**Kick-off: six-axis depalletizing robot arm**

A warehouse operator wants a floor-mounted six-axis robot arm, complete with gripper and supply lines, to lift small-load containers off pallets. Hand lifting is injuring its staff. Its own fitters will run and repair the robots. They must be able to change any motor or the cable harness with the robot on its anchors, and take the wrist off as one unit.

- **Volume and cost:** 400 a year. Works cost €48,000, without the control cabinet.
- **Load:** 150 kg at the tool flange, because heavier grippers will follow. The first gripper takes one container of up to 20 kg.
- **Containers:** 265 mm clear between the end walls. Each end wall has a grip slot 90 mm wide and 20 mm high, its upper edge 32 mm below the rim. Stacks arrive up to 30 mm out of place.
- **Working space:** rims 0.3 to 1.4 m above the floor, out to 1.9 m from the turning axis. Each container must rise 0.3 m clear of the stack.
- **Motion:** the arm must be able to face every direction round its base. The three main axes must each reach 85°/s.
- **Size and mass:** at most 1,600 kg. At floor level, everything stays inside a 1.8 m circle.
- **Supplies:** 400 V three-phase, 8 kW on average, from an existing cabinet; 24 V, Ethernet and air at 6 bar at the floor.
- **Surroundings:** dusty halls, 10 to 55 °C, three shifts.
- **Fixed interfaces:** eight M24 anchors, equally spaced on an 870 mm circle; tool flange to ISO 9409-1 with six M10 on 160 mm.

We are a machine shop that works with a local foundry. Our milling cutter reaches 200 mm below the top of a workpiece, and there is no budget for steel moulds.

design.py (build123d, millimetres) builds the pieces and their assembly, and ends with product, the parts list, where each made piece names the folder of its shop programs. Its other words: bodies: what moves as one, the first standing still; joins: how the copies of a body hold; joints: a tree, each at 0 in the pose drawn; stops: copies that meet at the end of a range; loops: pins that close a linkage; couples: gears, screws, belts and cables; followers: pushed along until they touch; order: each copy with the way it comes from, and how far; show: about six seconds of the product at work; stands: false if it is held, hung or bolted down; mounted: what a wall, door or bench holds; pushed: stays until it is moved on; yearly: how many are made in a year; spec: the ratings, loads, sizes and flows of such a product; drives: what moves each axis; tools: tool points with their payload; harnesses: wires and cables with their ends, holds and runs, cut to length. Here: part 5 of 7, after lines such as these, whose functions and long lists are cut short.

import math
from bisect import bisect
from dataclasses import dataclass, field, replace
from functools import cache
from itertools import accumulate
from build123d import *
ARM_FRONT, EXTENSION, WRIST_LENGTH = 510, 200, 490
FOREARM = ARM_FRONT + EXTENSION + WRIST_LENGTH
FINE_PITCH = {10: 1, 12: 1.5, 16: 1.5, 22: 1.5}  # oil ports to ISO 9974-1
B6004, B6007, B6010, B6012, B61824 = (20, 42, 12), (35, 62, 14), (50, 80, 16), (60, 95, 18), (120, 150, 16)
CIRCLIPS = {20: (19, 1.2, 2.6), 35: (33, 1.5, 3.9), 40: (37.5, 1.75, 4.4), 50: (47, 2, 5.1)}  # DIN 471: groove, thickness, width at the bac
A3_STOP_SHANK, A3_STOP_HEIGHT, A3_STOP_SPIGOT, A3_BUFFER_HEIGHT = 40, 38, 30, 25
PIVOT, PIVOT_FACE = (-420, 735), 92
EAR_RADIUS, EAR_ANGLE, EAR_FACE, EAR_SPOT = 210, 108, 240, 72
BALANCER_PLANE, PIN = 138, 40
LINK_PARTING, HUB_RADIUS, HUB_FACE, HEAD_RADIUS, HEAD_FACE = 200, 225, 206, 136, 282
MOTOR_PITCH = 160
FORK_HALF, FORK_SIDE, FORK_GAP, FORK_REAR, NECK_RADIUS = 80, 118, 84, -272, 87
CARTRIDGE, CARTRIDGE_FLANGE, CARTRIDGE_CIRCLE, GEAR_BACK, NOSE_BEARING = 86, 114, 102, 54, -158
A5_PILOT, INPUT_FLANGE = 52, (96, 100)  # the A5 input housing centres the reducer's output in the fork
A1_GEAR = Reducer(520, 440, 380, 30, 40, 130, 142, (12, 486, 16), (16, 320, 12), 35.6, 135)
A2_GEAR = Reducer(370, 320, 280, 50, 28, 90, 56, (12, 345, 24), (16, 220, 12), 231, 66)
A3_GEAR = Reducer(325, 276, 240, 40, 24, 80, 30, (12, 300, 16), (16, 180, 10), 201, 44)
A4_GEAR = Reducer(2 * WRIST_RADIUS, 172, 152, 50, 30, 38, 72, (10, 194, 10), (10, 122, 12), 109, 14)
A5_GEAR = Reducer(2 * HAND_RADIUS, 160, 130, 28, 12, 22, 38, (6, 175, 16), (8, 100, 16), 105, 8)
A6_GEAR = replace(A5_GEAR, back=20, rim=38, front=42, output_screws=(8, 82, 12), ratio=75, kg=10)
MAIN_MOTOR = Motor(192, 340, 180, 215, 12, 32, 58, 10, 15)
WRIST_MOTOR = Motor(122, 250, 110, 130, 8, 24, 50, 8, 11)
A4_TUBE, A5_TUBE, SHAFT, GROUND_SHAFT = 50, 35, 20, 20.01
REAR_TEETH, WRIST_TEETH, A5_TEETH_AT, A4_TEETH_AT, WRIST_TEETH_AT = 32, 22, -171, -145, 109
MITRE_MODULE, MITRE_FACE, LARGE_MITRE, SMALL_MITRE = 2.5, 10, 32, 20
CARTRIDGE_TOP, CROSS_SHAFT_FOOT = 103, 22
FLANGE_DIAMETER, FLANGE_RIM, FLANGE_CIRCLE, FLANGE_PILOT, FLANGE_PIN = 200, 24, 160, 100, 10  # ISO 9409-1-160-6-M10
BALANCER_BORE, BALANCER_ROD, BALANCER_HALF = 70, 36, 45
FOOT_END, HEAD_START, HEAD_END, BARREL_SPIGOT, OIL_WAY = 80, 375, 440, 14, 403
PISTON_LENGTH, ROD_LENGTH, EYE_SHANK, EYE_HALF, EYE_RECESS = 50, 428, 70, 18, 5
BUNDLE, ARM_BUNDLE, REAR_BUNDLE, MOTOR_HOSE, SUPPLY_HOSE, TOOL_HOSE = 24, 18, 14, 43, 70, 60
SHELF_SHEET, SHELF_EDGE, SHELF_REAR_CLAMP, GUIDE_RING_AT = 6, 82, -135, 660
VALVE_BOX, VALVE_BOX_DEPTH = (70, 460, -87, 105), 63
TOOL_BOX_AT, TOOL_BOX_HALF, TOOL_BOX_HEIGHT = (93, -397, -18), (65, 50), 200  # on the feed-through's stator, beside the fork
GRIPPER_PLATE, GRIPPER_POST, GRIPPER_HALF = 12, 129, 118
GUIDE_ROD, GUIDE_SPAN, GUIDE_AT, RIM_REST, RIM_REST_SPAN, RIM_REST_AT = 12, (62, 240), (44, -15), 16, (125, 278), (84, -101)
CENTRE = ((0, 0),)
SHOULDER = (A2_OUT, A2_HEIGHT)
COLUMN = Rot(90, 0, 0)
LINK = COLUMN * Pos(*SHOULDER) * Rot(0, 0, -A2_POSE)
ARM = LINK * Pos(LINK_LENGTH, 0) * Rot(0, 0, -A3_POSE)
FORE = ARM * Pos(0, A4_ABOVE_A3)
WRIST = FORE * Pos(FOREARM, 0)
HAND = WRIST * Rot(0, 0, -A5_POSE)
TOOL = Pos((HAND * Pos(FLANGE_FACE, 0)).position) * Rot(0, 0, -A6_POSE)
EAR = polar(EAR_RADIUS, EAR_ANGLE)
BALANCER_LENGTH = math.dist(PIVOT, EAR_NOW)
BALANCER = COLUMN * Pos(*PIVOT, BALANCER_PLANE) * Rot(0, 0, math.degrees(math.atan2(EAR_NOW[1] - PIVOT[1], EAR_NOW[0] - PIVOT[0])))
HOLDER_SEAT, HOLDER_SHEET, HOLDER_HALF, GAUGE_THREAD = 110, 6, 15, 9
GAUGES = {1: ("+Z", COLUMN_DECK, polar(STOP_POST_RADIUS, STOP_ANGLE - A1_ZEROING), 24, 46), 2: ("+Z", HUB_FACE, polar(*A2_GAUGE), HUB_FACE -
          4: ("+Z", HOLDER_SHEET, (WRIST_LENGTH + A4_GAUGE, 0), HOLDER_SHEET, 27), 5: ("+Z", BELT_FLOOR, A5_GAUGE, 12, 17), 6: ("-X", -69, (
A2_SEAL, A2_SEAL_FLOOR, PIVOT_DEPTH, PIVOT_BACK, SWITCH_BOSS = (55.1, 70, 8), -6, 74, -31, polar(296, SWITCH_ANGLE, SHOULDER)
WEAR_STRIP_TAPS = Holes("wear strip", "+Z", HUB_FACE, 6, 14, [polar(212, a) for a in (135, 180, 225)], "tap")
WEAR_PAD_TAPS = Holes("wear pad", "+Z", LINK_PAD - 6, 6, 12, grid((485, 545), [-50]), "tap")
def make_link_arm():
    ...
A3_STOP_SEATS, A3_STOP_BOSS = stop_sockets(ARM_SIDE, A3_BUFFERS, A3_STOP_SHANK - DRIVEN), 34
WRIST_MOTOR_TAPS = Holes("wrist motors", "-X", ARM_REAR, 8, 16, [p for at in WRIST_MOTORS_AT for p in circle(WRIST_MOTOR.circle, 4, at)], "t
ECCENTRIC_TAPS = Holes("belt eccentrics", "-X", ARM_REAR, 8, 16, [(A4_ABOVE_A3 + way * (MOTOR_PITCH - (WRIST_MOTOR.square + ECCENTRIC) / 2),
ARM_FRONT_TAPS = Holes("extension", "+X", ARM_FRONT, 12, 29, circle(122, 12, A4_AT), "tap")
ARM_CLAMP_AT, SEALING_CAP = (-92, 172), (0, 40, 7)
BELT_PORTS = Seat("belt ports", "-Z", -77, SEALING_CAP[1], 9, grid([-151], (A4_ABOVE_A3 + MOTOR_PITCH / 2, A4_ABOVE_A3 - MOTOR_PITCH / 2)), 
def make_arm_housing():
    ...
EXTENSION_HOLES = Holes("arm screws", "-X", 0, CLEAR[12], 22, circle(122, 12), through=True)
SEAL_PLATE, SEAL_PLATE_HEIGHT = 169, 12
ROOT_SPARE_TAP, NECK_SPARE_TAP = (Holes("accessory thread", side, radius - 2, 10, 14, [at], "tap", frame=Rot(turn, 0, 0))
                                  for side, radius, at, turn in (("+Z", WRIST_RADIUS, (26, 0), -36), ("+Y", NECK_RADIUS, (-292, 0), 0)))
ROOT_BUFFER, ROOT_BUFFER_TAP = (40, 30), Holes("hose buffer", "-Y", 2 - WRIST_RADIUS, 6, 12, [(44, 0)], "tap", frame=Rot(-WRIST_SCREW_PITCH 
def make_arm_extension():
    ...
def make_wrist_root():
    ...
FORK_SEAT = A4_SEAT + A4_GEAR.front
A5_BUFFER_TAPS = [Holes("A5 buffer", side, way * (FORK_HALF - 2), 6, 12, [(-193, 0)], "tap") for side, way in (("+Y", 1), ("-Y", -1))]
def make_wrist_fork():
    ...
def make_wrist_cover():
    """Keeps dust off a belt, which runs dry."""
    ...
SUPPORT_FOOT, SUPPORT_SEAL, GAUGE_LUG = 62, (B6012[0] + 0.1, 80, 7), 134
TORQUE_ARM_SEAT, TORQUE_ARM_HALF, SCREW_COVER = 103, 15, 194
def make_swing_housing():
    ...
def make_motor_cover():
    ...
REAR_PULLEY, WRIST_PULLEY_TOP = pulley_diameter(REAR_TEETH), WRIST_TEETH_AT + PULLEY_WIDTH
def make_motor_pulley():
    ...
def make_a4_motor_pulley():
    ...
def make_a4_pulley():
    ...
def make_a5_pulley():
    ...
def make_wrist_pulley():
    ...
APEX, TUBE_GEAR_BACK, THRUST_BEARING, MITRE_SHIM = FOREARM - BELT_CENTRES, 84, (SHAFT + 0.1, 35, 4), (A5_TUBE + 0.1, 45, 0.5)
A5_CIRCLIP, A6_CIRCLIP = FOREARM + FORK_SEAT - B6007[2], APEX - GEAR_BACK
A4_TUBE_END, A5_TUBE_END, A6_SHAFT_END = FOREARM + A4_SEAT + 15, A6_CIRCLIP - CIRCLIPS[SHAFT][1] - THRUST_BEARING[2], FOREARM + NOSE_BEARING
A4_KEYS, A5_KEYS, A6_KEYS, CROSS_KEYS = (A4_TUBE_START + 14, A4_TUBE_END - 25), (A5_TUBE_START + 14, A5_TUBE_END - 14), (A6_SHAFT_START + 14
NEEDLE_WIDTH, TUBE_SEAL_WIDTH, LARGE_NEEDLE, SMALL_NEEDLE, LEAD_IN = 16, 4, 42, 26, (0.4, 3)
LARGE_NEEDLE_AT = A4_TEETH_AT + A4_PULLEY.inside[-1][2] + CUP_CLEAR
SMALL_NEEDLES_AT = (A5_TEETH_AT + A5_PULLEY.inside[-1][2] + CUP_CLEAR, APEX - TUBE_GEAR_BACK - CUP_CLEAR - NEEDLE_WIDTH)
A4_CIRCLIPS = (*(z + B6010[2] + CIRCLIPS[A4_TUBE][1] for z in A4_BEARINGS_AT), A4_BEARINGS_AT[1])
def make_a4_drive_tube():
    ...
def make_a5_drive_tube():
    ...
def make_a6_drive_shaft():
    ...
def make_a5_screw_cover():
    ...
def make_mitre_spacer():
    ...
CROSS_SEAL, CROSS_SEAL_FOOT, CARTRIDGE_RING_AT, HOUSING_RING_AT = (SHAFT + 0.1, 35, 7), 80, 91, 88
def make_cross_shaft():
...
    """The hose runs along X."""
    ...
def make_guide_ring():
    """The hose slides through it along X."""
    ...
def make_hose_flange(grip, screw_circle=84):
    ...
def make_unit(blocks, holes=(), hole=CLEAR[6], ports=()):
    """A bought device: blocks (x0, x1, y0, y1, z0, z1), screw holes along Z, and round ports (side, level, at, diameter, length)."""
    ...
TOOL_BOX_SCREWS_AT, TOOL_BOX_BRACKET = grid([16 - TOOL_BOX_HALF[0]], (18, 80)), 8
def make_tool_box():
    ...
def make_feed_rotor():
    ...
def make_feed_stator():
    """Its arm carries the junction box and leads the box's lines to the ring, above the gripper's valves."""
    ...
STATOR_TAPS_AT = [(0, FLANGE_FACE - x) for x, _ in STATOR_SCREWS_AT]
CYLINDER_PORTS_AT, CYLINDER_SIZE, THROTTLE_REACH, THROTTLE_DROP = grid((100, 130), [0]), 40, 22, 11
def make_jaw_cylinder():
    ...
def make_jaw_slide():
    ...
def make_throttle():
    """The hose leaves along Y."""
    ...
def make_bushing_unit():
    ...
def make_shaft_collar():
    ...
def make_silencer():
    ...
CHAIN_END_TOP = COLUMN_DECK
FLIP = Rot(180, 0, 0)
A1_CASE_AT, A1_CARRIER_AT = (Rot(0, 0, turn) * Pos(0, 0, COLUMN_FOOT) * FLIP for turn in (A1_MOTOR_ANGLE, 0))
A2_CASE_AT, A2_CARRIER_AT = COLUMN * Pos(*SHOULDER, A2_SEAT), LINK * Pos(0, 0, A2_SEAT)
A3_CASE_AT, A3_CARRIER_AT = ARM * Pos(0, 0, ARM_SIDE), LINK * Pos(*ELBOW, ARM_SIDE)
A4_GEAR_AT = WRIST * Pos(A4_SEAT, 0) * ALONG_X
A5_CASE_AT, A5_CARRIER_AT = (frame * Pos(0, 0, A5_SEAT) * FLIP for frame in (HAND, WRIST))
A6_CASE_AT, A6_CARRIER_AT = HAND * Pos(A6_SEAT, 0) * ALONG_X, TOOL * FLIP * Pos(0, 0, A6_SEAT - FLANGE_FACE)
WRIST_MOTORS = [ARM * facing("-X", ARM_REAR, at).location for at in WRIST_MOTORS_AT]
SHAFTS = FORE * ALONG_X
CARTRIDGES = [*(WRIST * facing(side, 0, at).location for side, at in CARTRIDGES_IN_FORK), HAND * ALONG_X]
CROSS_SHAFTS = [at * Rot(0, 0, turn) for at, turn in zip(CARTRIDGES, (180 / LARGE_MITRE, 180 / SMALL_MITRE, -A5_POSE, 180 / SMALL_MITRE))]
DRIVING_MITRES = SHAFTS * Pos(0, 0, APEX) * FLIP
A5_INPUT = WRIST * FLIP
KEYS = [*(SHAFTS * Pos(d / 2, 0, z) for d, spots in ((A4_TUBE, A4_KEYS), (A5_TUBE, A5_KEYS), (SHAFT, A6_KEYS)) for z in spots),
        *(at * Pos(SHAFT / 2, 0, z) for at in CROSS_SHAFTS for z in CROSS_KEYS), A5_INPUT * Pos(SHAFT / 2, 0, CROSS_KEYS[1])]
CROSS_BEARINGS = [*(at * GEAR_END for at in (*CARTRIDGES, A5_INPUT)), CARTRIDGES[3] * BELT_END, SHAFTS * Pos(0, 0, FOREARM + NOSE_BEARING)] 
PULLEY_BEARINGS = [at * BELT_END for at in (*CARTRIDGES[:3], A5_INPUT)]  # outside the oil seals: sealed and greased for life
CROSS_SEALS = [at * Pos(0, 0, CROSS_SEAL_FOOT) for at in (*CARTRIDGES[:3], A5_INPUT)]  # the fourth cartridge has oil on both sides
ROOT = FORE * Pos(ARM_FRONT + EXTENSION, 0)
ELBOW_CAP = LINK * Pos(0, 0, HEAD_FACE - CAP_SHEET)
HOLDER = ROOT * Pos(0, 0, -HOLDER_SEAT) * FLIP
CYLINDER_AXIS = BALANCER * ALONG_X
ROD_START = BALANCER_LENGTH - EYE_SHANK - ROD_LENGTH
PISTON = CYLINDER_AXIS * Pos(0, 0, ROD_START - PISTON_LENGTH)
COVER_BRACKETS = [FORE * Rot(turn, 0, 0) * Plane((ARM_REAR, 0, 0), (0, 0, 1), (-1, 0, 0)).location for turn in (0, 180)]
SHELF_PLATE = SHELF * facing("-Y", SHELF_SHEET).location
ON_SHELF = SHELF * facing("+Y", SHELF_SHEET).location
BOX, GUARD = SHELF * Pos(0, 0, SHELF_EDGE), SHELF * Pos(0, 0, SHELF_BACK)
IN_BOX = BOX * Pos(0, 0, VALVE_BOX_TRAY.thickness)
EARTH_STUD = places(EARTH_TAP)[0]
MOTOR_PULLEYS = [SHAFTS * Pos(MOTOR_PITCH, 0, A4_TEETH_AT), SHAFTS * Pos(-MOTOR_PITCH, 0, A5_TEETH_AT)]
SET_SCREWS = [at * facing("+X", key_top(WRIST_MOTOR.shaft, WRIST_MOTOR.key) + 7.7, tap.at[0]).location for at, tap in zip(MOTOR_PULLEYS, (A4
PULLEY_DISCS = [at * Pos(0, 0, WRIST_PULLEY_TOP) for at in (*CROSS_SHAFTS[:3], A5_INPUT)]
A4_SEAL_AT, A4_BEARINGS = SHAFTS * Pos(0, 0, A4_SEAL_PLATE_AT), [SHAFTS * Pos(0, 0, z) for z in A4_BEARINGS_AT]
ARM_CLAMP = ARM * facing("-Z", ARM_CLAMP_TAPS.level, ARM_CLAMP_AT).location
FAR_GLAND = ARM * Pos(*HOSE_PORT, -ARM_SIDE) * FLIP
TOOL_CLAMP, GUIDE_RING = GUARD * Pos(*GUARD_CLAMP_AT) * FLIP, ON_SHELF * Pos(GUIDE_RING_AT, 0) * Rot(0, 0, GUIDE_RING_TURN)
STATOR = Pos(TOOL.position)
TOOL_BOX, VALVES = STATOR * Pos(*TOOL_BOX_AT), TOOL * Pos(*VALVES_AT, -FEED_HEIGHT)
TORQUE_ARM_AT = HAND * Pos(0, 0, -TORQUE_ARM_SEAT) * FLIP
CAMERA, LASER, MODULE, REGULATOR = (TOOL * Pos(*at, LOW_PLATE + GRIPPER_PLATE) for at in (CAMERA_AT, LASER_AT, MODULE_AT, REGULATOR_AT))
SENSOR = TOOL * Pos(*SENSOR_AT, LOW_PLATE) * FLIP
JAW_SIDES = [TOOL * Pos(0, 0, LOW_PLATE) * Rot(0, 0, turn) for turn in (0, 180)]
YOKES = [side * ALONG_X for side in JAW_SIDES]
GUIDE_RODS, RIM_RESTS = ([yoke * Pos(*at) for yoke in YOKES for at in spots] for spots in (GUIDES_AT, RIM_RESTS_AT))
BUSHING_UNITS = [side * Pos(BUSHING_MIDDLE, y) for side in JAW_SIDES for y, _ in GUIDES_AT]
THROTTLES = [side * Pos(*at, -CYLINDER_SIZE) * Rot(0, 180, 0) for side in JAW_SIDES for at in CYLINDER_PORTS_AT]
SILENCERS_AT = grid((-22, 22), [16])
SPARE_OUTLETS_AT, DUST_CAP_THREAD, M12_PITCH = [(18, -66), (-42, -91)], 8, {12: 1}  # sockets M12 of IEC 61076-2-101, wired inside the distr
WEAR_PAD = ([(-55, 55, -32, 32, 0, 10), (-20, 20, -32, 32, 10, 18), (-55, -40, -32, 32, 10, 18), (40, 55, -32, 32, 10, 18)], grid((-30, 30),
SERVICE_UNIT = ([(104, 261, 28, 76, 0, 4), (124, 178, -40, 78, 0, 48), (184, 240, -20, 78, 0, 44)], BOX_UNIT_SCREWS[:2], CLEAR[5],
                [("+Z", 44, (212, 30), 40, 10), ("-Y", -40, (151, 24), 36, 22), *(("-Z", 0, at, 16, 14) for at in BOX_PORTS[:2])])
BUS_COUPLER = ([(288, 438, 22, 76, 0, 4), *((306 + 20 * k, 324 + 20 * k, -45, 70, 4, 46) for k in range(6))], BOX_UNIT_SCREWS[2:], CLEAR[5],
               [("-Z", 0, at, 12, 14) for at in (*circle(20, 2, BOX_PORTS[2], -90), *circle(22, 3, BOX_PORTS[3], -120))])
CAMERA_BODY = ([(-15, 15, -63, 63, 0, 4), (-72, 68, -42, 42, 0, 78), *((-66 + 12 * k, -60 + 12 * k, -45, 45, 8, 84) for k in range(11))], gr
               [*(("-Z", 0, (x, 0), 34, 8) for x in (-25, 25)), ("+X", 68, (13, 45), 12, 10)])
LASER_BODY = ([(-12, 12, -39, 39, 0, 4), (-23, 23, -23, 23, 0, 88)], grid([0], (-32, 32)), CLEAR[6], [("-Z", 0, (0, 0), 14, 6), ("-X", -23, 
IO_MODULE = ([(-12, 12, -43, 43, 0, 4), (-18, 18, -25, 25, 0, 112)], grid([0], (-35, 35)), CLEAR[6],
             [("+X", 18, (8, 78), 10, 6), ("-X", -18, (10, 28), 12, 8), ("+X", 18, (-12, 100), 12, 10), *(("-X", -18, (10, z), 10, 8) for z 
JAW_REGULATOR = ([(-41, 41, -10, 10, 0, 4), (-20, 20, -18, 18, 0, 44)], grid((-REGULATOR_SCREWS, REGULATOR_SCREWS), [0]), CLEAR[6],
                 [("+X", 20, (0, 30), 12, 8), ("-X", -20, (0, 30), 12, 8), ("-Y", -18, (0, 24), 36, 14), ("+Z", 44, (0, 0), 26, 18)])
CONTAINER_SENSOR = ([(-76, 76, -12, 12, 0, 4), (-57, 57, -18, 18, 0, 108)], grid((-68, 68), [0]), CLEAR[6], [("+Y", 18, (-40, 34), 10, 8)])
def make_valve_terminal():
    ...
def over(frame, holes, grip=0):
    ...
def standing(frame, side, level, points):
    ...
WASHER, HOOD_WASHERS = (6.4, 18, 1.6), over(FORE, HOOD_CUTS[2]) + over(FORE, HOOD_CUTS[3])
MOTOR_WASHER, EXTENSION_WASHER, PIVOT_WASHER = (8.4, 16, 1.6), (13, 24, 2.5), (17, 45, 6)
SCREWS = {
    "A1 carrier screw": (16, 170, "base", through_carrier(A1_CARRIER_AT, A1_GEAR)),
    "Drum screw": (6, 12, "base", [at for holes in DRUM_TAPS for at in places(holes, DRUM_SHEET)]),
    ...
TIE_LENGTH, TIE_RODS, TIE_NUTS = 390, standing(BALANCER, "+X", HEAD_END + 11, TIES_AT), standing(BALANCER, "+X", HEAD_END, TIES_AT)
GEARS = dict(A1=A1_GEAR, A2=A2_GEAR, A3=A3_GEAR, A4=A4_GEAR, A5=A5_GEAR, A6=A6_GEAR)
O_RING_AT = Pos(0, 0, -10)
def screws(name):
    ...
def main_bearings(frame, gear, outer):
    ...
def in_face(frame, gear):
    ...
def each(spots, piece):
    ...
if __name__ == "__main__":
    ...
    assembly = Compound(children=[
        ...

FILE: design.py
        A2_CARRIER_AT * make_reducer_carrier(A2_GEAR),  # A2 reducer carrier-1
        *main_bearings(A2_CASE_AT, A2_GEAR, outer=True),  # A2 main bearing outer
        *main_bearings(A2_CARRIER_AT, A2_GEAR, outer=False),  # A2 main bearing inner
        A2_CASE_AT * make_reducer_seal(A2_GEAR),  # A2 reducer seal-1
        A2_CASE_AT * make_input_gear([(55, -86, -20), (32, -20, 80)], (MAIN_MOTOR.shaft, -86, -32), MAIN_MOTOR.key),  # A2 reducer input-1
        A2_CASE_AT * O_RING_AT * make_o_ring(A2_GEAR.case - 5, 3),  # A2 O-ring-1
        COLUMN * Pos(*SHOULDER, A2_SEAL_FLOOR - A2_SEAL[2]) * make_sleeve(*A2_SEAL),  # A2 shaft seal-1
        LINK * make_link_arm(),  # Link arm-1
        ELBOW_CAP * make_elbow_cap(),  # Elbow cap-1
        LINK * Pos(0, 0, HEAD_FACE) * make_filler_lid(),  # Filler lid-1
        LINK * Pos(0, 0, HUB_FACE) * make_wear_strip(),  # Wear strip-1
        LINK * Pos(515, -50, WEAR_PAD_TAPS.level) * make_unit(*WEAR_PAD),  # Wear pad-1
        BALANCER * make_balancer_foot(),  # Balancer foot-1
        BALANCER * Pos(0, 0, -45.8) * make_sleeve(PIN + 0.08, BUSH, 91.6),  # Foot bush-1
        BALANCER * Pos(0, 0, BALANCER_HALF + 1) * make_pivot_pin(),  # Pivot pin-1
        COLUMN * Pos(*PIVOT, PIVOT_BACK) * FLIP * make_sleeve(*PIVOT_WASHER),  # Pivot washer-1
        CYLINDER_AXIS * make_balancer_barrel(),  # Balancer barrel-1
        CYLINDER_AXIS * Pos(0, 0, HEAD_START + 6.7) * make_o_ring(76, 2.5),  # Barrel O-ring-1
        BALANCER * make_balancer_head(),  # Balancer head-1
        *each(TIE_RODS, make_rod(10, TIE_LENGTH)),  # Tie rod
        *each(TIE_NUTS, make_nut(10, 16, 8.4)),  # Tie nut
        CYLINDER_AXIS * make_rod_gland(),  # Rod gland-1
        CYLINDER_AXIS * Pos(0, 0, GLAND_RING_AT) * make_o_ring(BUSH - 4, 2.5),  # Gland O-ring-1
        CYLINDER_AXIS * Pos(0, 0, HEAD_END) * make_bellows(),  # Rod bellows-1
        CYLINDER_AXIS * Pos(0, 0, HEAD_END) * make_bellows_clip(),  # Bellows clip-1
        over(BALANCER, ACCUMULATOR_PORT)[0] * make_accumulator(),  # Accumulator-1
        over(BALANCER, GAUGE_PORT)[0] * make_gauge(),  # Pressure gauge-1
        *each(over(BALANCER, TEST_PORTS), make_hex_part(12, 10, 19, 22)),  # Test coupling
        over(BALANCER, FILLING_PORT)[0] * make_hex_part(16, 12, 22, 24),  # Filling valve-1
        over(BALANCER, BREATHER_PORT)[0] * make_hex_part(10, 8, 14, 9),  # Breather filter-1
        PISTON * make_balancer_piston(),  # Balancer piston-1
        PISTON * Pos(0, 0, (PISTON_LENGTH - SLIDE_RING[2]) / 2) * make_sleeve(*SLIDE_RING),  # Piston seal-1
        PISTON * Pos(0, 0, PISTON_LENGTH / 2) * make_o_ring(PISTON_GROOVE, 3.5),  # Piston O-ring-1
        *each([PISTON * Pos(0, 0, z) for z in GUIDE_BANDS_AT], make_sleeve(*GUIDE_BAND)),  # Guide band
        CYLINDER_AXIS * Pos(0, 0, ROD_START) * make_piston_rod(),  # Piston rod-1
        BALANCER * Pos(BALANCER_LENGTH, 0) * make_rod_eye(),  # Rod eye-1
        BALANCER * Pos(BALANCER_LENGTH, 0, EYE_RECESS - EYE_HALF) * make_sleeve(PIN + 0.08, BUSH, 2 * EYE_HALF - EYE_RECESS),  # Eye bush-1
        LINK * Pos(*EAR, EAR_FACE) * make_ear_pin(),  # Ear pin-1
        LINK * Pos(*EAR, EAR_FACE + EAR_CIRCLIP) * make_circlip(PIN),  # Ear circlip-1
        A3_CASE_AT * make_reducer_case(A3_GEAR),  # A3 reducer case-1
        A3_CARRIER_AT * make_reducer_carrier(A3_GEAR, tapped=True),  # A3 reducer carrier-1
        *main_bearings(A3_CASE_AT, A3_GEAR, outer=True),  # A3 main bearing outer
        *main_bearings(A3_CARRIER_AT, A3_GEAR, outer=False),  # A3 main bearing inner
        A3_CASE_AT * make_reducer_seal(A3_GEAR),  # A3 reducer seal-1
        A3_CASE_AT * make_input_gear([(50, -204, -146), (28, -146, 70)], (MAIN_MOTOR.shaft, -204, -150), MAIN_MOTOR.key),  # A3 reducer input-1
        A3_CASE_AT * O_RING_AT * make_o_ring(A3_GEAR.case - 5, 3),  # A3 O-ring-1
        ARM * Pos(0, 0, 53) * make_sleeve(28.1, 42, 7),  # A3 shaft seal-1
        ARM * make_arm_housing(),  # Arm housing-1
        *each(over(ARM, A3_STOP_SEATS), make_a3_stop_pin()),  # A3 stop pin
        *each(over(ARM, A3_STOP_SEATS, A3_STOP_HEIGHT - A3_BUFFER_HEIGHT), make_sleeve(A3_STOP_SPIGOT, A3_STOP_SHANK, A3_BUFFER_HEIGHT)),  # A3 buffer
        FAR_GLAND * make_hose_flange(ARM_BUNDLE),  # Cable gland-1
        ARM_CLAMP * make_small_clamp(REAR_BUNDLE),  # Arm cable clamp-1
        *each(WRIST_MOTORS, make_motor_stator(WRIST_MOTOR)),  # Wrist motor stator
        *each(WRIST_MOTORS, make_motor_rotor(WRIST_MOTOR)),  # Wrist motor rotor
        *each(WRIST_MOTORS, make_motor_brake(WRIST_MOTOR)),  # Wrist motor brake
        *each(WRIST_MOTORS, make_motor_resolver(WRIST_MOTOR)),  # Wrist motor resolver
        *each(over(ARM, WRIST_MOTOR_TAPS, WRIST_MOTOR.flange), make_sleeve(*MOTOR_WASHER)),  # Motor washer
        *each(over(ARM, ECCENTRIC_TAPS), make_eccentric()),  # Belt eccentric
        MOTOR_PULLEYS[0] * make_a4_motor_pulley(),  # A4 motor pulley-1
        MOTOR_PULLEYS[1] * make_motor_pulley(),  # Motor pulley-1
        *each(SET_SCREWS, make_set_screw(6, 8)),  # Pulley set screw
        *each([SHAFTS * Pos(0, 0, A4_TEETH_AT), SHAFTS * Pos(-MOTOR_PITCH, 0, A5_TEETH_AT)], make_rear_belt()),  # Rear belt
        SHAFTS * Pos(0, 0, A4_TEETH_AT) * make_a4_pulley(),  # A4 pulley-1
        SHAFTS * Pos(0, 0, A5_TEETH_AT) * make_a5_pulley(),  # A5 pulley-1
        SHAFTS * make_coupling(),  # A6 coupling-1
        SHAFTS * make_a4_drive_tube(),  # A4 drive tube-1
        SHAFTS * make_a5_drive_tube(),  # A5 drive tube-1
        SHAFTS * make_a6_drive_shaft(),  # A6 drive shaft-1
        *each(KEYS, make_key()),  # Key
        *each(A4_BEARINGS, make_inner_ring(*B6010)),  # A4 tube bearing inner
        *each(A4_BEARINGS, make_outer_ring(*B6010)),  # A4 tube bearing outer
        *each([SHAFTS * Pos(0, 0, z) for z in A4_CIRCLIPS], make_circlip(A4_TUBE)),  # A4 tube circlip
        A4_BEARINGS[1] * FLIP * make_bearing_retainer(),  # Bearing retainer-1
        A4_GEAR_AT * Pos(0, 0, 24) * make_inner_ring(*B6007),  # A5 tube bearing inner-1
        A4_GEAR_AT * Pos(0, 0, 24) * make_outer_ring(*B6007),  # A5 tube bearing outer-1
        SHAFTS * Pos(0, 0, LARGE_NEEDLE_AT) * make_sleeve(A5_TUBE + 0.06, LARGE_NEEDLE, NEEDLE_WIDTH),  # Large needle bearing-1
        *each([SHAFTS * Pos(0, 0, z) for z in SMALL_NEEDLES_AT], make_sleeve(SHAFT + 0.06, SMALL_NEEDLE, NEEDLE_WIDTH)),  # Small needle bearing
        SHAFTS * Pos(0, 0, A4_TUBE_END - TUBE_SEAL_WIDTH) * make_sleeve(A5_TUBE + 0.1, LARGE_NEEDLE, TUBE_SEAL_WIDTH),  # A5 tube seal-1
        SHAFTS * Pos(0, 0, A5_TUBE_END - TUBE_SEAL_WIDTH) * make_sleeve(SHAFT + 0.1, SMALL_NEEDLE, TUBE_SEAL_WIDTH),  # A6 shaft seal-1
        SHAFTS * Pos(0, 0, A5_CIRCLIP) * make_circlip(A5_TUBE),  # A5 tube circlip-1
        SHAFTS * Pos(0, 0, A6_CIRCLIP) * make_circlip(SHAFT),  # A6 shaft circlip-1
        SHAFTS * Pos(0, 0, FOREARM + FORK_SEAT) * make_mitre_spacer(),  # Mitre spacer-1
        SHAFTS * Pos(0, 0, APEX - TUBE_GEAR_BACK - MITRE_SHIM[2]) * make_sleeve(*MITRE_SHIM),  # Mitre shim-1
        SHAFTS * Pos(0, 0, A5_TUBE_END) * make_sleeve(*THRUST_BEARING),  # Thrust bearing-1
        *each(COVER_BRACKETS, make_cover_bracket()),  # Cover bracket
        FORE * make_motor_cover(),  # Motor cover-1
        *each([*HOOD_WASHERS, *over(LINK, WEAR_STRIP_TAPS, STRIP_SHEET)], make_sleeve(*WASHER)),  # Cover washer
        SHELF_PLATE * make_equipment_shelf(),  # Equipment shelf-1
        ON_SHELF * Pos(CLAMP_POST_AT, 0) * make_clamp_post(),  # Clamp post-1
        ON_SHELF * Pos(0, 0, CLAMP_POST_HEIGHT) * make_clamp_plate(),  # Clamp plate-1
        TOOL_CLAMP * make_hose_flange(TOOL_HOSE, TOOL_FLANGE_CIRCLE),  # Tool hose clamp-1
        GUIDE_RING * make_guide_ring(),  # Guide ring-1
        ON_SHELF * make_loop_tray(),  # Loop tray-1
        GUARD * make_cable_guard(),  # Cable guard-1
        BOX * make_valve_box_tray(),  # Valve box tray-1
        IN_BOX * make_unit(*SERVICE_UNIT),  # Air service unit-1
        IN_BOX * make_unit(*BUS_COUPLER),  # Bus coupler-1
        *each(standing(BOX, "+Z", 3, BOX_POSTS), make_hex_part(5, 10, 8, VALVE_BOX_DEPTH - 3, 12)),  # Lid spacer
        *each(standing(BOX, "-Z", 0, BOX_POSTS[::2]), make_lock_nut(5)),  # Spacer nut
        *each([*standing(GUARD, "+Z", CABLE_GUARD.thickness, GUARD_CLAMP_HOLES), EARTH_STUD * Pos(0, 0, EARTH_COLLAR + 1)], make_lock_nut(6)),  # Lock nut
        *each([*standing(ON_SHELF, "-Z", CLAMP_POST_HEIGHT, SHELF_CLAMP_HOLES[:2]), *standing(SHELF_PLATE, "+Z", SHELF_SHEET, [*SHELF_CLAMP_HOLES[2:], *CLAMP_POST_HOLES])], make_lock_nut(8)),  # Clamp nut
        BOX * Pos(0, 0, VALVE_BOX_DEPTH) * make_valve_box_window(),  # Valve box window-1
        BOX * Pos(0, 0, VALVE_BOX_DEPTH + VALVE_BOX_WINDOW.thickness) * make_valve_box_frame(),  # Valve box frame-1
        FORE * Pos(ARM_FRONT, 0) * make_arm_extension(),  # Arm extension-1
        *each(over(ARM, ARM_FRONT_TAPS, EXTENSION_HOLES.depth), make_sleeve(*EXTENSION_WASHER)),  # Extension washer
        ROOT * make_wrist_root(),  # Wrist root-1
        HOLDER * make_gauge_holder(),  # Gauge holder-1
        over(ROOT, ROOT_BUFFER_TAP)[0] * make_stud_buffer(*ROOT_BUFFER),  # Hose buffer-1

        *each([*over(ROOT, ROOT_SPARE_TAP, -1), *over(WRIST, NECK_SPARE_TAP, -1)], make_set_screw(10, 10)),  # Blanking screw
        A4_SEAL_AT * make_a4_seal_plate(),  # A4 seal plate-1
        A4_SEAL_AT * Pos(0, 0, SEAL_PLATE_HEIGHT - A4_SEAL[2]) * make_sleeve(*A4_SEAL),  # A4 shaft seal-1
        A4_GEAR_AT * make_reducer_case(A4_GEAR),  # A4 reducer case-1
        A4_GEAR_AT * make_reducer_carrier(A4_GEAR),  # A4 reducer carrier-1
        *main_bearings(A4_GEAR_AT, A4_GEAR, outer=True),  # A4 main bearing outer
        *main_bearings(A4_GEAR_AT, A4_GEAR, outer=False),  # A4 main bearing inner
        A4_GEAR_AT * make_reducer_seal(A4_GEAR),  # A4 reducer seal-1
        A4_GEAR_AT * make_input_gear([(71, -50, 15)], (A4_TUBE, -50, 15)),  # A4 reducer input-1
        A4_GEAR_AT * O_RING_AT * make_o_ring(A4_GEAR.case - 5, 3),  # A4 O-ring-1
        WRIST * make_wrist_fork(),  # Wrist fork-1
        *each([over(WRIST, taps)[0] for taps in A5_BUFFER_TAPS], make_stud_buffer()),  # A5 buffer
        *each([WRIST * turn * Pos(0, 0, FORK_SIDE) for turn in (Pos(), FLIP)], make_wrist_cover()),  # Wrist cover
        *each(CARTRIDGES, make_bearing_cartridge()),  # Bearing cartridge
        *each(CROSS_BEARINGS, make_inner_ring(*B6004)),  # Cross bearing inner
        *each(CROSS_BEARINGS, make_outer_ring(*B6004)),  # Cross bearing outer
        *each(PULLEY_BEARINGS, make_inner_ring(*B6004)),  # Pulley bearing inner
        *each(PULLEY_BEARINGS, make_outer_ring(*B6004)),  # Pulley bearing outer
        *each(CROSS_SHAFTS, make_cross_shaft()),  # Cross shaft
        DRIVING_MITRES * make_mitre_gear(LARGE_MITRE, A5_TUBE, 50, TUBE_GEAR_BACK),  # Tube mitre gear-1
        CROSS_SHAFTS[0] * make_mitre_gear(LARGE_MITRE, SHAFT, 44, GEAR_BACK),  # Large mitre gear-1
        *each([DRIVING_MITRES, *CROSS_SHAFTS[1:]], make_mitre_gear(SMALL_MITRE, SHAFT, 32, GEAR_BACK)),  # Small mitre gear
        *each([*CROSS_SHAFTS[:3], A5_INPUT], make_wrist_pulley()),  # Wrist pulley
        *each([at * Pos(0, 0, WRIST_TEETH_AT) for at in CARTRIDGES[:2]], make_wrist_belt()),  # Wrist belt
        *each(CARTRIDGES[:2], make_tension_roller()),  # Tension roller
        *each(PULLEY_DISCS, make_pulley_disc()),  # Pulley disc
        *each([at * Pos(0, 0, DISC_SHEET) for at in PULLEY_DISCS], make_button_screw(5, 10)),  # Disc screw
        *each([at * Pos(0, 0, CARTRIDGE_RING_AT) for at in CARTRIDGES[:3]], make_o_ring(CARTRIDGE - 4, 2.5)),  # Cartridge O-ring
        *each(CROSS_SEALS[:3], make_sleeve(*CROSS_SEAL)),  # Cross shaft seal
        CROSS_SEALS[3] * make_sleeve(*CROSS_SEAL),  # A5 shaft seal-1
        A5_INPUT * make_a5_input_housing(),  # A5 input housing-1
        A5_INPUT * Pos(0, 0, HOUSING_RING_AT) * make_o_ring(A5_PILOT - 4, 2.5),  # Input housing O-ring-1
        A5_CASE_AT * make_reducer_case(A5_GEAR),  # A5 reducer case-1
        A5_CARRIER_AT * make_reducer_carrier(A5_GEAR, tapped=True),  # A5 reducer carrier-1
        *main_bearings(A5_CASE_AT, A5_GEAR, outer=True),  # A5 main bearing outer
        *main_bearings(A5_CARRIER_AT, A5_GEAR, outer=False),  # A5 main bearing inner
        A5_CASE_AT * make_reducer_seal(A5_GEAR),  # A5 reducer seal-1
        A5_INPUT * make_input_gear([(37, 34, GEAR_BACK - 1), (26.5, GEAR_BACK - 1, GEAR_BACK), (GROUND_SHAFT, GEAR_BACK, WRIST_PULLEY_TOP)], keyed_at=CROSS_KEYS[1]),  # A5 reducer input-1
        *each([A5_CASE_AT * O_RING_AT, A6_CASE_AT * O_RING_AT], make_o_ring(A5_GEAR.case - 5, 3)),  # Wrist O-ring
        HAND * make_swing_housing(),  # Swing housing-1
        A5_CASE_AT * make_a5_screw_cover(),  # A5 screw cover-1
        HAND * Pos(0, 0, SUPPORT_FOOT - SUPPORT_SEAL[2] - 0.5) * make_sleeve(*SUPPORT_SEAL),  # A5 support seal-1
        HAND * Pos(0, 0, SUPPORT_FOOT) * make_inner_ring(*B6012),  # A5 support bearing inner-1
        HAND * Pos(0, 0, SUPPORT_FOOT) * make_outer_ring(*B6012),  # A5 support bearing outer-1
        A6_CASE_AT * make_reducer_case(A6_GEAR),  # A6 reducer case-1
        A6_CARRIER_AT * make_reducer_carrier(A6_GEAR, tapped=True),  # A6 reducer carrier-1
        *main_bearings(A6_CASE_AT, A6_GEAR, outer=True),  # A6 main bearing outer
        *main_bearings(A6_CARRIER_AT, A6_GEAR, outer=False),  # A6 main bearing inner
        A6_CASE_AT * make_reducer_seal(A6_GEAR),  # A6 reducer seal-1
        CROSS_SHAFTS[3] * make_input_gear([(26.5, CARTRIDGE_TOP, 105), (37, 105, 198)], (SHAFT, CARTRIDGE_TOP, 133)),  # A6 reducer input-1
        in_face(A1_CARRIER_AT, A1_GEAR) * make_o_ring(face_ring(A1_GEAR), 3),  # A1 face ring-1
        in_face(A2_CARRIER_AT, A2_GEAR) * make_o_ring(face_ring(A2_GEAR), 3),  # A2 face ring-1
        in_face(A4_GEAR_AT, A4_GEAR) * make_o_ring(face_ring(A4_GEAR), 3),  # A4 face ring-1
        *each([in_face(A3_CARRIER_AT, A3_GEAR), in_face(A5_CARRIER_AT, A5_GEAR), in_face(A6_CARRIER_AT, A6_GEAR)], make_o_ring(face_ring(A3_GEAR), 3)),  # Small face ring
        TOOL * FLIP * make_tool_flange(),  # Tool flange-1
        *each([TOOL * Pos(0, 0, 8), *over(ARM, BELT_PORTS, -BELT_PORTS.depth)], make_sleeve(*SEALING_CAP)),  # Sealing cap
        TOOL * Pos(FLANGE_CIRCLE / 2, 0, -10) * make_sleeve(0, FLANGE_PIN, 20),  # Flange pin-1
        TOOL * make_feed_rotor(),  # Feed-through rotor-1
        STATOR * make_feed_stator(),  # Feed-through stator-1
        TORQUE_ARM_AT * make_torque_arm(),  # Torque arm-1
        TOOL * Pos(0, 0, TOP_PLATE) * make_gripper_top_plate(),  # Gripper top plate-1
        *each(standing(TOOL, "+Z", LOW_PLATE + GRIPPER_PLATE, POSTS_AT), make_gripper_pillar()),  # Gripper pillar
        TOOL * Pos(0, 0, LOW_PLATE) * make_gripper_base_plate(),  # Gripper base plate-1
        TOOL_BOX * make_tool_box(),  # Tool junction box-1
        VALVES * make_valve_terminal(),  # Valve terminal-1
        CAMERA * make_unit(*CAMERA_BODY),  # Camera-1
        LASER * make_unit(*LASER_BODY),  # Laser sensor-1
        MODULE * make_unit(*IO_MODULE),  # IO module-1
        SENSOR * make_unit(*CONTAINER_SENSOR),  # Container sensor-1
        REGULATOR * make_unit(*JAW_REGULATOR),  # Jaw regulator-1
        *each(standing(VALVES, "-X", -80, SILENCERS_AT), make_silencer()),  # Silencer
        *each(JAW_SIDES, make_jaw_cylinder()),  # Jaw cylinder
        *each([at * Pos(*PISTON_AT) for at in YOKES], make_jaw_slide()),  # Cylinder slide
        *each([at * Pos(*PISTON_AT, YOKE_FACE) for at in YOKES], make_lock_nut(8)),  # Piston rod nut
        *each(THROTTLES, make_throttle()),  # Throttle valve
        *each(BUSHING_UNITS, make_bushing_unit()),  # Linear bearing unit
        *each([at * Pos(0, 0, GUIDE_SPAN[1]) for at in GUIDE_RODS], make_rod(GUIDE_ROD, GUIDE_SPAN[1] - GUIDE_SPAN[0])),  # Guide rod
        *each([at * Pos(0, 0, BUSHING_MIDDLE - 35.5) for at in GUIDE_RODS], make_shaft_collar()),  # Stop collar
        *each(YOKES, make_jaw_yoke()),  # Jaw yoke
        *each(RIM_RESTS, make_rim_rest()),  # Rim rest
        *each([at * COLUMN for at in JAW_SIDES], make_gripper_jaw()),  # Gripper jaw
        *screws("A1 carrier screw"),  # A1 carrier screw
        *screws("Drum screw"),  # Drum screw
        *screws("Floor plate screw"),  # Floor plate screw
        *screws("Junction box screw"),  # Junction box screw
        *screws("Chain guide screw"),  # Chain guide screw
        *screws("Chain foot screw"),  # Chain foot screw
        *screws("Socket screw"),  # Socket screw
        *screws("Board screw"),  # Board screw
        *screws("A1 case screw"),  # A1 case screw
        *screws("Column foot screw"),  # Column foot screw
        *screws("A1 motor screw"),  # A1 motor screw
        *screws("A2 motor screw"),  # A2 motor screw
        *screws("A2 case screw"),  # A2 case screw
        *screws("Pivot screw"),  # Pivot screw
        *screws("Range switch screw"),  # Range switch screw
        *screws("Striker screw"),  # Striker screw
        *screws("Slot cover screw"),  # Slot cover screw
        *screws("Interface housing screw"),  # Interface housing screw
        *screws("Distributor screw"),  # Distributor screw
        *screws("Chain driver screw"),  # Chain driver screw
        *screws("Chain end screw"),  # Chain end screw
        *screws("Column clamp screw"),  # Column clamp screw
        *screws("Harness post screw"),  # Harness post screw
        *screws("Post clamp screw"),  # Post clamp screw
        *screws("Tunnel flange screw"),  # Tunnel flange screw
        *screws("Junction housing screw"),  # Junction housing screw
        *screws("Harness gland screw"),  # Harness gland screw
        *screws("A2 carrier screw"),  # A2 carrier screw
        *screws("A3 output screw"),  # A3 output screw
        *screws("Elbow cap screw"),  # Elbow cap screw
        *screws("Filler lid screw"),  # Filler lid screw
        *screws("Wear strip screw"),  # Wear strip screw
        *screws("Wear pad screw"),  # Wear pad screw
        *screws("Link clamp screw"),  # Link clamp screw
        *screws("Motor hose screw"),  # Motor hose screw
        *screws("A3 case screw"),  # A3 case screw
        *screws("A3 motor screw"),  # A3 motor screw
        *screws("Wrist motor screw"),  # Wrist motor screw
        *screws("Eccentric screw"),  # Eccentric screw
        *screws("Gauge holder screw"),  # Gauge holder screw
        *screws("Retainer screw"),  # Retainer screw
        *screws("Extension screw"),  # Extension screw
        *screws("Wrist screw"),  # Wrist screw
        *screws("Hose flange screw"),  # Hose flange screw
        *screws("Arm clamp screw"),  # Arm clamp screw
        *screws("Cover bracket screw"),  # Cover bracket screw
        *screws("Motor cover screw"),  # Motor cover screw
        *screws("Shelf screw"),  # Shelf screw
        *screws("Shelf clamp screw"),  # Shelf clamp screw
        *screws("Clamp post screw"),  # Clamp post screw
        *screws("Guide ring screw"),  # Guide ring screw
        *screws("Tray screw"),  # Tray screw
        *screws("Guard screw"),  # Guard screw
        *screws("Guard clamp screw"),  # Guard clamp screw
        *screws("Box unit screw"),  # Box unit screw
        *screws("Box lid screw"),  # Box lid screw
        *screws("A4 carrier screw"),  # A4 carrier screw
        *screws("A5 output screw"),  # A5 output screw
        *screws("Cartridge screw"),  # Cartridge screw
        *screws("Roller screw"),  # Roller screw
        *screws("Wrist cover screw"),  # Wrist cover screw
        *screws("A5 case screw"),  # A5 case screw
        *screws("A6 case screw"),  # A6 case screw
        *screws("Hand cartridge screw"),  # Hand cartridge screw
        *screws("Tool flange screw"),  # Tool flange screw
        *screws("Torque arm screw"),  # Torque arm screw
        *screws("Tool box screw"),  # Tool box screw
        *screws("Gripper screw"),  # Gripper screw
        *screws("Upper pillar screw"),  # Upper pillar screw
        *screws("Lower pillar screw"),  # Lower pillar screw
        *screws("Top unit screw"),  # Top unit screw
        *screws("Camera screw"),  # Camera screw
        *screws("Sensor screw"),  # Sensor screw
        *screws("Cylinder screw"),  # Cylinder screw
        *screws("Right yoke screw"),  # Right yoke screw
        *screws("Left yoke screw"),  # Left yoke screw
    ])


# ================================================================ Product
def one(*names):
    return [name if name.rpartition("-")[2].isdigit() else f"{name}-1" for name in names]


def some(name, *numbers):
    return [f"{name}-{k}" for k in numbers]


def motor(kind, k, *parts):
    return [f"{kind} motor {part}-{k}" for part in parts or ("stator", "brake", "resolver")]


def at(frame, x=0, y=0, z=0):
    return [round(v, 3) for v in (frame * Pos(x, y, z)).position]


def way(frame, x=0, y=0, z=0):
    return [round(v, 6) for v in (frame * Pos(x, y, z)).position - frame.position]


def made(material, finish, *names):
    return {name: {"folder": name.lower().replace(" ", "_"), "material": material, "finish": finish} for name in names}


def bought(what, finish, grams, material="steel", tapped=None):
    return {"bought": what, "finish": finish, "material": material, "grams": round(grams), **({"threads": tapped} if tapped else {})}


def put(names, come=None, travel=150, **more):
    return {"put": [n if n[0] == "@" else one(n)[0] for n in ([names] if isinstance(names, str) else names)], **({"from": come, "travel": travel} if come else {}), **more}


def drive_in(*names, clear=10):
    """Steps for these screws, one for each direction."""
    steps = {}
    for name in names:
        for k, spot in enumerate(SCREWS[name][3], 1):
            steps.setdefault((name, *(round(v, 3) + 0.0 for v in way(spot, z=1))), put([], way(spot, z=1), SCREWS[name][1] + clear))["put"].append(f"{name}-{k}")
    return list(steps.values())


def reach_in(name, middle, aside):
    """Steps for screws that are brought in from two sides."""
    _, length, _, spots = SCREWS[name]
    return [put([f"{name}-{k}" for k, spot in enumerate(spots, 1) if side * (spot.position - middle.position).dot(Vector(aside)) > 0],
                path=[way(spots[0], z=length + 3), [side * v for v in aside]]) for side in (1, -1)]


def group(name, *steps):
    return {"group": name, "steps": list(steps)}


def bearing(name, k=1):
    return [f"{name} bearing outer-{k}", f"{name} bearing inner-{k}"]


YELLOW, ORANGE, BLACK_PAINT, ALUMINIUM, BLACK_PLASTIC = "#d5d83e paint", "#c4501c paint", "black paint", "aluminium", "black plastic"
UP, DOWN, NEAR, FAR, FORWARD, BACK = [0, 0, 1], [0, 0, -1], [0, -1, 0], [0, 1, 0], way(ARM, 1), way(ARM, -1)
MAIN_MOTOR_NAME = "AC servomotor 400 V 5.5 kW, 36 N m at 22 A, peak 90 N m, 4000 rpm, with 24 V holding brake 50 N m and resolver"
WRIST_MOTOR_NAME = "AC servomotor 400 V 2.5 kW, 11 N m at 7 A, peak 30 N m, 4000 rpm, with slotted flange, 24 V holding brake 13 N m and resolver"
CHAIN_NAME = "rotary energy chain 100 x 58, ready harnessed with air hose, 24 V and Ethernet lines"
GAUGE_NAME = "zeroing gauge cartridge M10 with cap and sprung feeler, stroke 6"
CYLINDER_NAME = "compact air cylinder, bore 25, stroke 30, 6 bar, with end lock and position switch"
FEED_NAME = "rotary feed-through for flange ISO 9409-1-160, endless, with junction box: one air way of 8 bar, slip rings for 24 V 2 A, two IO-Link lines and Ethernet"
PIECES = {
    **made("ductile iron", YELLOW, "Base frame", "Turntable", "Rotating column", "Link arm"),
    **made("aluminium A356", YELLOW, "Arm housing", "Wrist root", "Wrist fork", "Wrist cover", "Swing housing", "Interface housing"),  # the foundry delivers A356 in temper T6
    **made("aluminium A356", ORANGE, "Arm extension"),
    **made("aluminium A356", ALUMINIUM, "Junction housing"),
    **made("rubber NBR", "black rubber", "Junction gasket"),
    **made("HDPE", "#343436 plastic", "Motor cover"),
    **made("steel DC01", BLACK_PAINT, "Drum half"),
    **made("steel DC01", YELLOW, "Elbow cap", "Filler lid", "Slot cover"),
    **made("steel DC01", "zinc steel", "Floor plate", "Pulley disc", "Bearing retainer"),
    **made("mild steel S235", YELLOW, "Junction box", "Gauge holder", "Torque arm"),
    **made("structural steel S355", YELLOW, "A5 screw cover"),  # it grows as the reducer's case does, and stays tight on it when warm
    **made("mild steel S235", BLACK_PAINT, "Harness post", "Cover bracket"),
    **made("acetal (POM)", BLACK_PLASTIC, "Wear strip"),
    **made("mild steel S235", "#e6e6e6 paint", "Equipment shelf"),
    **made("aluminium 5052-H32", "#eeeeee paint", "Valve box tray", "Valve box frame", "Loop tray"),
    **made("mild steel S235", "#9c9a98 paint", "Cable guard"),
    **made("mild steel S235", "zinc steel", "Clamp plate"),
    **made("aluminium 6061-T6", "#c9a04a paint", "Clamp post"),
    **made("acrylic", "clear", "Valve box window"),
    **made("structural steel S355", "steel", "Cable guide tube", "Mitre spacer"),
    **made("structural steel S355", YELLOW, "Stop pin", "A3 stop pin"),
    **made("structural steel S355", BLACK_PAINT, "Balancer barrel", "Balancer foot", "Balancer head"),
    **made("steel C45", "blackened steel", "Rod eye", "Balancer piston", "Rim rest"),
    **made("alloy steel 42CrMo4", "blackened steel", "Tool flange", "Pivot pin", "Cross shaft", "Stop slider", "A5 input housing"),
    **made("alloy steel 42CrMo4", "steel", "A4 drive tube"),
    **made("bearing steel 100Cr6", "steel", "A5 drive tube", "A6 drive shaft"),
    **made("alloy steel 42CrMo4", YELLOW, "Ear pin"),
    **made("alloy steel 42CrMo4", "chrome", "Piston rod"),
    **made("case-hardening steel 16MnCr5", "steel", "A1 pinion"),
    **made("aluminium 7075-T6", ALUMINIUM, "Motor pulley", "A4 motor pulley", "A4 pulley", "A5 pulley", "Wrist pulley", "Bearing cartridge", "Gripper jaw"),
    **made("aluminium 6061-T6", ALUMINIUM, "Gripper top plate", "Gripper base plate", "Gripper pillar", "Jaw yoke", "A4 seal plate"),
    **made("aluminium 6061-T6", BLACK_PAINT, "Chain driver", "Clamp riser"),
    **made("FR4", "green", "Resolver board"),
    **{name: {"bought": f"ISO4762 M{d}x{length}"} for name, (d, length, *_) in SCREWS.items()},
    **{f"Cross bearing {part}": {"bought": "BEARING 6004"} for part in ("inner", "outer")},
    **{f"{name} bearing {part}": bought(f"deep groove ball bearing {size}", "steel", grams * share)
       for name, size, grams in (("Centre gear", "61824-2RS", 650), ("A4 tube", "6010-2RS", 260), ("A5 tube", "6007", 160), ("A5 support", "6012-2RS", 420), ("Pulley", "6004-2RS", 69))
       for part, share in (("inner", 0.3), ("outer", 0.7))},
    **{f"{kind} motor {part}": bought(name, finish, kg * share * 1000) for kind, name, kg in (("Main", MAIN_MOTOR_NAME, 30), ("Wrist", WRIST_MOTOR_NAME, 12))
       for part, share, finish in (("stator", 0.65, "#38383a paint"), ("rotor", 0.24, "steel"), ("brake", 0.1, "zinc steel"), ("resolver", 0.01, "copper"))},
    **{f"{axis} O-ring": {"bought": f"ORING {GEARS[axis].case - 5}x3"} for axis in ("A1", "A2", "A3", "A4")},
    "Wrist O-ring": {"bought": f"ORING {A5_GEAR.case - 5}x3"}, "Barrel O-ring": {"bought": "ORING 76x2.5"}, "Piston O-ring": {"bought": f"ORING {PISTON_GROOVE}x3.5"},
    **{f"{name} O-ring": {"bought": f"ORING {seat - 4}x2.5"} for name, seat in (("Cartridge", CARTRIDGE), ("Input housing", A5_PILOT), ("Gland", BUSH))},
    "Piston seal": bought("piston slide ring of polyurethane rubber, 70 x 59 x 4.2, ISO 7425-1, 400 bar, loaded by an O-ring", "#2f7f86 rubber", 3, "TPU"),
    "Guide band": {**bought("split piston guide band 70 x 9.5 x 1.5, PTFE with bronze", "#7a5a3a plastic", 7, "PTFE"), "flexible": True},
    **{f"{name} circlip": {**bought(f"circlip DIN 471 {d} x {CIRCLIPS[d][1]}", "blackened steel", grams, "spring steel"), "flexible": True} for name, d, grams in (("A6 shaft", SHAFT, 1.3), ("A5 tube", A5_TUBE, 4), ("A4 tube", A4_TUBE, 10), ("Ear", PIN, 6))},
    "Motor washer": {"bought": "ISO7089 M8"}, "Extension washer": {"bought": "ISO7089 M12"}, "Pivot washer": bought("hardened washer DIN 6340, 17 x 45 x 6", "blackened steel", 64),
    "Mitre shim": bought("shim ring DIN 988 35 x 45, 0.3 to 0.7 to suit the backlash", "steel", 2),
    "Thrust bearing": bought("needle thrust bearing AXK 2035 with two washers, picked to suit the backlash", "steel", 16),
    "Blanking screw": {"bought": "ISO4026 M10x10"}, "Belt eccentric": bought("eccentric stop 24 with hexagon, throw 1.5", "zinc steel", 45),
    "Drain plug": bought("hexagon socket taper plug DIN 906 M16x1.5, with sealant", "zinc steel", 15, "steel", port_stud(16, 12)),
    "Breather filter": bought("sintered breather filter M10x1", "brass", 12, "brass", port_stud(10, 8)),
    "Test coupling": bought("hydraulic test and bleed coupling M12x1.5 with cap and sealing ring", "zinc steel", 55, "steel", port_stud(12, 10)),
    "Dust cap": bought("screw-in dust cap M12x1", BLACK_PLASTIC, 8, "PA6-GF30", threads(12, CENTRE, 0, -DUST_CAP_THREAD, True, pitches=M12_PITCH)),
    "Harness gland": bought(f"split EMC flange gland {BUNDLE}, IP65, with an insert that seals each lead and earths the screens", "nickel", 150, "aluminium"),
    "Grommet": bought("sealing grommet 6 x 14", "black rubber", 1, "rubber NBR"),
    **{name: bought(f"lip seal {sizes}", "black rubber", grams, "rubber NBR") for name, sizes, grams in (
        ("A1 shaft seal", "100 x 120 x 12", 90), ("A2 shaft seal", "55 x 70 x 8", 25), ("A3 shaft seal", "28 x 42 x 7", 12), ("A4 shaft seal", "50 x 68 x 8", 28), ("A5 shaft seal", "20 x 35 x 7", 9),
        ("Cross shaft seal", "20 x 35 x 7", 9), ("A5 support seal", "60 x 80 x 7", 30), ("A5 tube seal", "G 35 x 42 x 4", 3), ("A6 shaft seal", "G 20 x 26 x 4", 2))},
    **{f"{name} face ring": {"bought": f"ORING {face_ring(gear)}x3"} for name, gear in (("A1", A1_GEAR), ("A2", A2_GEAR), ("A4", A4_GEAR), ("Small", A3_GEAR))},
    "Spacer nut": {"bought": "ISO7040 M5"}, "Lock nut": {"bought": "ISO7040 M6"}, "Clamp nut": {"bought": "ISO7040 M8"},
    "Disc screw": {"bought": "ISO7380 M5x10"}, "Pulley set screw": {"bought": "ISO4026 M6x8"},
    "Earth stud": bought("earthing stud M6", "zinc steel", 15, "steel", threads(6, CENTRE, 0, -10, True) + threads(6, CENTRE, EARTH_COLLAR, EARTH_COLLAR + 10, True)),
    "Tension roller": bought("belt tension roller 50 x 22 on a sealed ball bearing, hub 8 eccentric", "steel", 230),
    "Sealing cap": bought("sealing cap 40 x 7", "black rubber", 13, "rubber NBR"),
    "Flange pin": {"bought": "ISO2338 10x20"}, "Column dowel": {"bought": "ISO2338 12x30"}, "Diamond pin": bought("diamond locating pin 12 x 30", "steel", 21),
    "Cover washer": bought("large washer ISO 7093, 6.4 x 18 x 1.6", "blackened steel", 3), "Tie rod": {"bought": f"ROD M10x{TIE_LENGTH} 8.8"}, "Tie nut": {"bought": "ISO4032 M10"},
    "Anchor bolt": bought("floor anchor M24, drawn down to the floor", "blackened steel", 240),  # the length in the foundation is left off
    "Motor socket X30": bought("heavy-duty modular motor connector, size 24B, power contacts 40 A 690 V", "grey paint", 450, "aluminium"),
    "Data socket X31": bought("M23 panel socket, 12 contacts", "nickel", 60, "brass"),
    "Board spacer": bought("hexagon spacer M3 x 8, male-female", "nickel", 2, "brass", threads(3, CENTRE, 0, -5, True) + threads(3, CENTRE, BOARD_STANDOFF, BOARD_STANDOFF - 6)),
    "Lid spacer": bought("hexagon spacer M5 x 60, male-female", "zinc steel", 26, "steel", threads(5, CENTRE, 0, -10, True) + threads(5, CENTRE, VALVE_BOX_DEPTH - 3, VALVE_BOX_DEPTH - 15)),
    "Oil plug": bought("magnetic oil plug M16x1.5 with sealing ring", "zinc steel", 40, "steel", port_stud(16, 12)),
    "Gauge cartridge": bought(GAUGE_NAME, "zinc steel", 25, "steel", threads(10, CENTRE, 0, -GAUGE_THREAD, True)),
    **{f"A{axis} feeler": bought(GAUGE_NAME, "steel", round(0.43 * (reach - 14), 1)) for axis, (*_, reach) in GAUGES.items()},
    "Filling valve": bought("hydraulic filling and relief valve M16x1.5 with sealing ring, opens at 160 bar", "zinc steel", 90, "steel", port_stud(16, 12)),
    "Accumulator": bought("diaphragm accumulator 3.5 l, 250 bar, nitrogen precharge 70 bar, M22x1.5 with sealing ring", BLACK_PAINT, 11000, "steel", port_stud(ACCUMULATOR_PORT.d, 16)),
    "Pressure gauge": bought("pressure gauge 63 mm, 0 to 250 bar, M12x1.5 with sealing ring", "#e8e4dc paint", 200, "stainless steel", port_stud(12, 11)),
    "Rod gland": bought("rod guide bush 36 x 48 x 42 with seal, wiper and a nose for the bellows", "bronze", 215, "bronze"),
    "Rod bellows": bought("rod bellows 36 x 66", "black rubber", 90, "rubber NBR"), "Bellows clip": bought("worm-drive hose clip DIN 3017, 32 to 50 x 9", "zinc steel", 14),
    "Foot bush": bought("self-lubricating bronze bush 40 x 48 x 92", "bronze", 440, "bronze"), "Eye bush": bought("self-lubricating bronze bush 40 x 48 x 31", "bronze", 150, "bronze"),
    **dict.fromkeys(("A1 buffer", "A2 buffer"), bought("polyurethane buffer ring 41 x 55 x 41", "#c9c45a plastic", 53, "polyurethane")),  # drawn as stretched onto its pin
    "Stop striker": bought("polyurethane stop buffer 50 x 45 on a steel sleeve of 44", "#c9c45a plastic", 360, "polyurethane"),
    "A3 buffer": bought("polyurethane buffer ring 29 x 39 x 25", "#c9c45a plastic", 16, "polyurethane"),
    "A5 buffer": bought("rubber stop buffer 20 x 15 with stud M6 x 10", "black rubber", 12, "rubber NR", threads(6, CENTRE, 0, -10, True)),
    "Hose buffer": bought("polyurethane buffer 40 x 30 with stud M6 x 10", "#f0ece0 plastic", 50, "polyurethane", threads(6, CENTRE, 0, -10, True)),
    "Range switch": bought("flat inductive switch 24 V, range 4 mm, with lead", "grey plastic", 60, "PBT"),
    "Key": bought("parallel key DIN 6885-3 A 6 x 4 x 20", "steel", 4),
    "Large needle bearing": bought("needle bearing HK 3516-2RS, greased", "steel", 33), "Small needle bearing": bought("needle bearing HK 2016-2RS, greased", "steel", 18),
    "A6 coupling": bought("keyed sleeve coupling 24/20", "blackened steel", 420),
    "Rear belt": bought("toothed belt HTD 576-8M-20", "black rubber", 65, "rubber CR"), "Wrist belt": bought("toothed belt HTD 576-8M-20, aramid cord", "black rubber", 65, "rubber CR"),
    "Tube mitre gear": bought("mitre gear module 2.5, 32 teeth, bore 35, hardened and ground", "steel", 620),
    "Large mitre gear": bought("mitre gear module 2.5, 32 teeth, bore 20, hardened and ground", "steel", 380),
    "Small mitre gear": bought("mitre gear module 2.5, 20 teeth, bore 20, hardened and ground", "steel", 180),
    "Chain trough": bought("guide trough for rotary energy chain 100 x 58, 216 degrees", "#77796c paint", 14000, "steel DC01"),
    "Chain glide shelf": bought("glide shelf on two posts for rotary energy chain 100 x 58, 80 degrees", "black anodised aluminium", 2000, "aluminium 6061-T6"),
    "Energy chain lower run": bought(CHAIN_NAME, BLACK_PLASTIC, 5000, "PA6-GF30"),
    "Energy chain upper run": bought(CHAIN_NAME, BLACK_PLASTIC, 3200, "PA6-GF30", threads(8, [(DRIVER_AT[0] + x, DRIVER_AT[1] + y) for x, y in CHAIN_SCREWS_AT], CHAIN_END_TOP, CHAIN_END_TOP - 24)),
    **{name: bought(what, BLACK_PLASTIC, grams, "PA6-GF30") for name, what, grams in (
        ("Harness clamp", f"split cable clamp {BUNDLE}", 110), ("Arm cable clamp", f"split cable clamp {REAR_BUNDLE}", 120), ("Motor hose clamp", "split conduit clamp 43", 90),
        ("Supply hose clamp", "split dress pack clamp 70", 420), ("Tool hose clamp", "split flange clamp 60", 160), ("Guide ring", "split dress pack guide ring for hose 60, with trumpet mouths", 400), ("Cable gland", f"split flange cable gland {ARM_BUNDLE}", 60),
        ("Wear pad", "dress pack wear pad 110 x 64", 110))},
    "Hose flange": bought("split flange conduit gland 43", YELLOW, 130, "aluminium"),
    "Bus distributor": bought("M12 distributor, 8 ports, 24 V and Ethernet", YELLOW, 420, "aluminium", threads(12, SPARE_OUTLETS_AT, 15, 15 - DUST_CAP_THREAD - 1, pitches=M12_PITCH)),
    "Air shut-off valve": bought("air shut-off valve G3/8", "grey paint", 450, "aluminium"),
    "Air service unit": bought("air filter and regulator 6 bar with pressure switch", "#aab0bb paint", 900, "aluminium"),
    "Bus coupler": bought("Ethernet bus coupler with PoE switch (802.3af, 15 W) and two-port IO-Link master (class A and B), 24 V 8 W without its loads", "#8f9bb5 plastic", 600, "PC"),
    "Feed-through rotor": bought(FEED_NAME, ALUMINIUM, 4200, "aluminium"), "Tool junction box": bought(FEED_NAME, "#a9a39c paint", 1200, "aluminium", threads(6, TOOL_BOX_SCREWS_AT, TOOL_BOX_HALF[1], TOOL_BOX_HALF[1] - 10, side="+Y")),
    "Feed-through stator": bought(FEED_NAME, ALUMINIUM, 3100, "aluminium", threads(6, STATOR_TAPS_AT, TORQUE_ARM_SEAT, TORQUE_ARM_SEAT - 11, side="+Y")),
    "Valve terminal": bought("valve terminal with IO-Link node (class B), six 5/3 valves, 24 V 6 W", "#8c8c8c paint", 1600, "aluminium", threads(10, SILENCERS_AT, -80, -72, side="+X", pitches=FINE_PITCH)),
    "Silencer": bought("exhaust silencer M10x1", "#e8e4dc plastic", 6, "HDPE", port_stud(10, 6)),
    "Jaw regulator": bought("miniature air regulator 1 to 7 bar with gauge and push-in fittings 8", "#d9d4c8 paint", 160, "aluminium"),
    "Throttle valve": bought("one-way throttle valve M5 with push-in elbow 6", "nickel", 12, "brass", threads(5, CENTRE, 0, -4, True)),
    "Linear bearing unit": bought("linear ball bearing unit SC12LUU", ALUMINIUM, 205, "aluminium", threads(5, BUSHING_SCREWS_AT, 0, -12)),
    "Guide rod": bought(f"hardened and ground shaft {GUIDE_ROD} h6 x {GUIDE_SPAN[1] - GUIDE_SPAN[0]}", "chrome", 158),
    "Stop collar": bought(f"slit clamp collar {GUIDE_ROD} with its screw", "blackened steel", 34), "Piston rod nut": {"bought": "ISO7040 M8"},
    "Camera": bought("3D stereo camera, Ethernet with power, 10 W", "#d9d4c8 paint", 1400, "aluminium"),

    "Laser sensor": bought("laser distance sensor 24 V 2 W", "#e8e8e8 paint", 350, "aluminium"),
    "IO module": bought("IO-Link hub 24 V 2 W", "#6fb59f plastic", 280, "PBT"),
    "Container sensor": bought("optical container sensor 24 V 1 W", "#6fb59f plastic", 240, "PBT"),
    "Jaw cylinder": bought(CYLINDER_NAME, ALUMINIUM, 340, "aluminium", threads(5, CYLINDER_SCREWS_AT, 0, -11) + threads(5, CYLINDER_PORTS_AT, -CYLINDER_SIZE, 5 - CYLINDER_SIZE)),
    "Cylinder slide": bought(CYLINDER_NAME, "steel", 80, "steel", threads(8, CENTRE, YOKE_FACE - 6, YOKE_FACE + 12, True)),
}
PIECES["Piston rod"]["threads"] = [thread for d, start, end in PISTON_ROD.threads for thread in threads(d, CENTRE, start, end, True)]
PIECES["Balancer piston"]["threads"] = threads(24, CENTRE, 0, PISTON_LENGTH)
PIECES["Rod eye"]["threads"] = threads(24, CENTRE, -EYE_SHANK, ROD_EYE.cuts[1].depth - EYE_SHANK, side="+X")
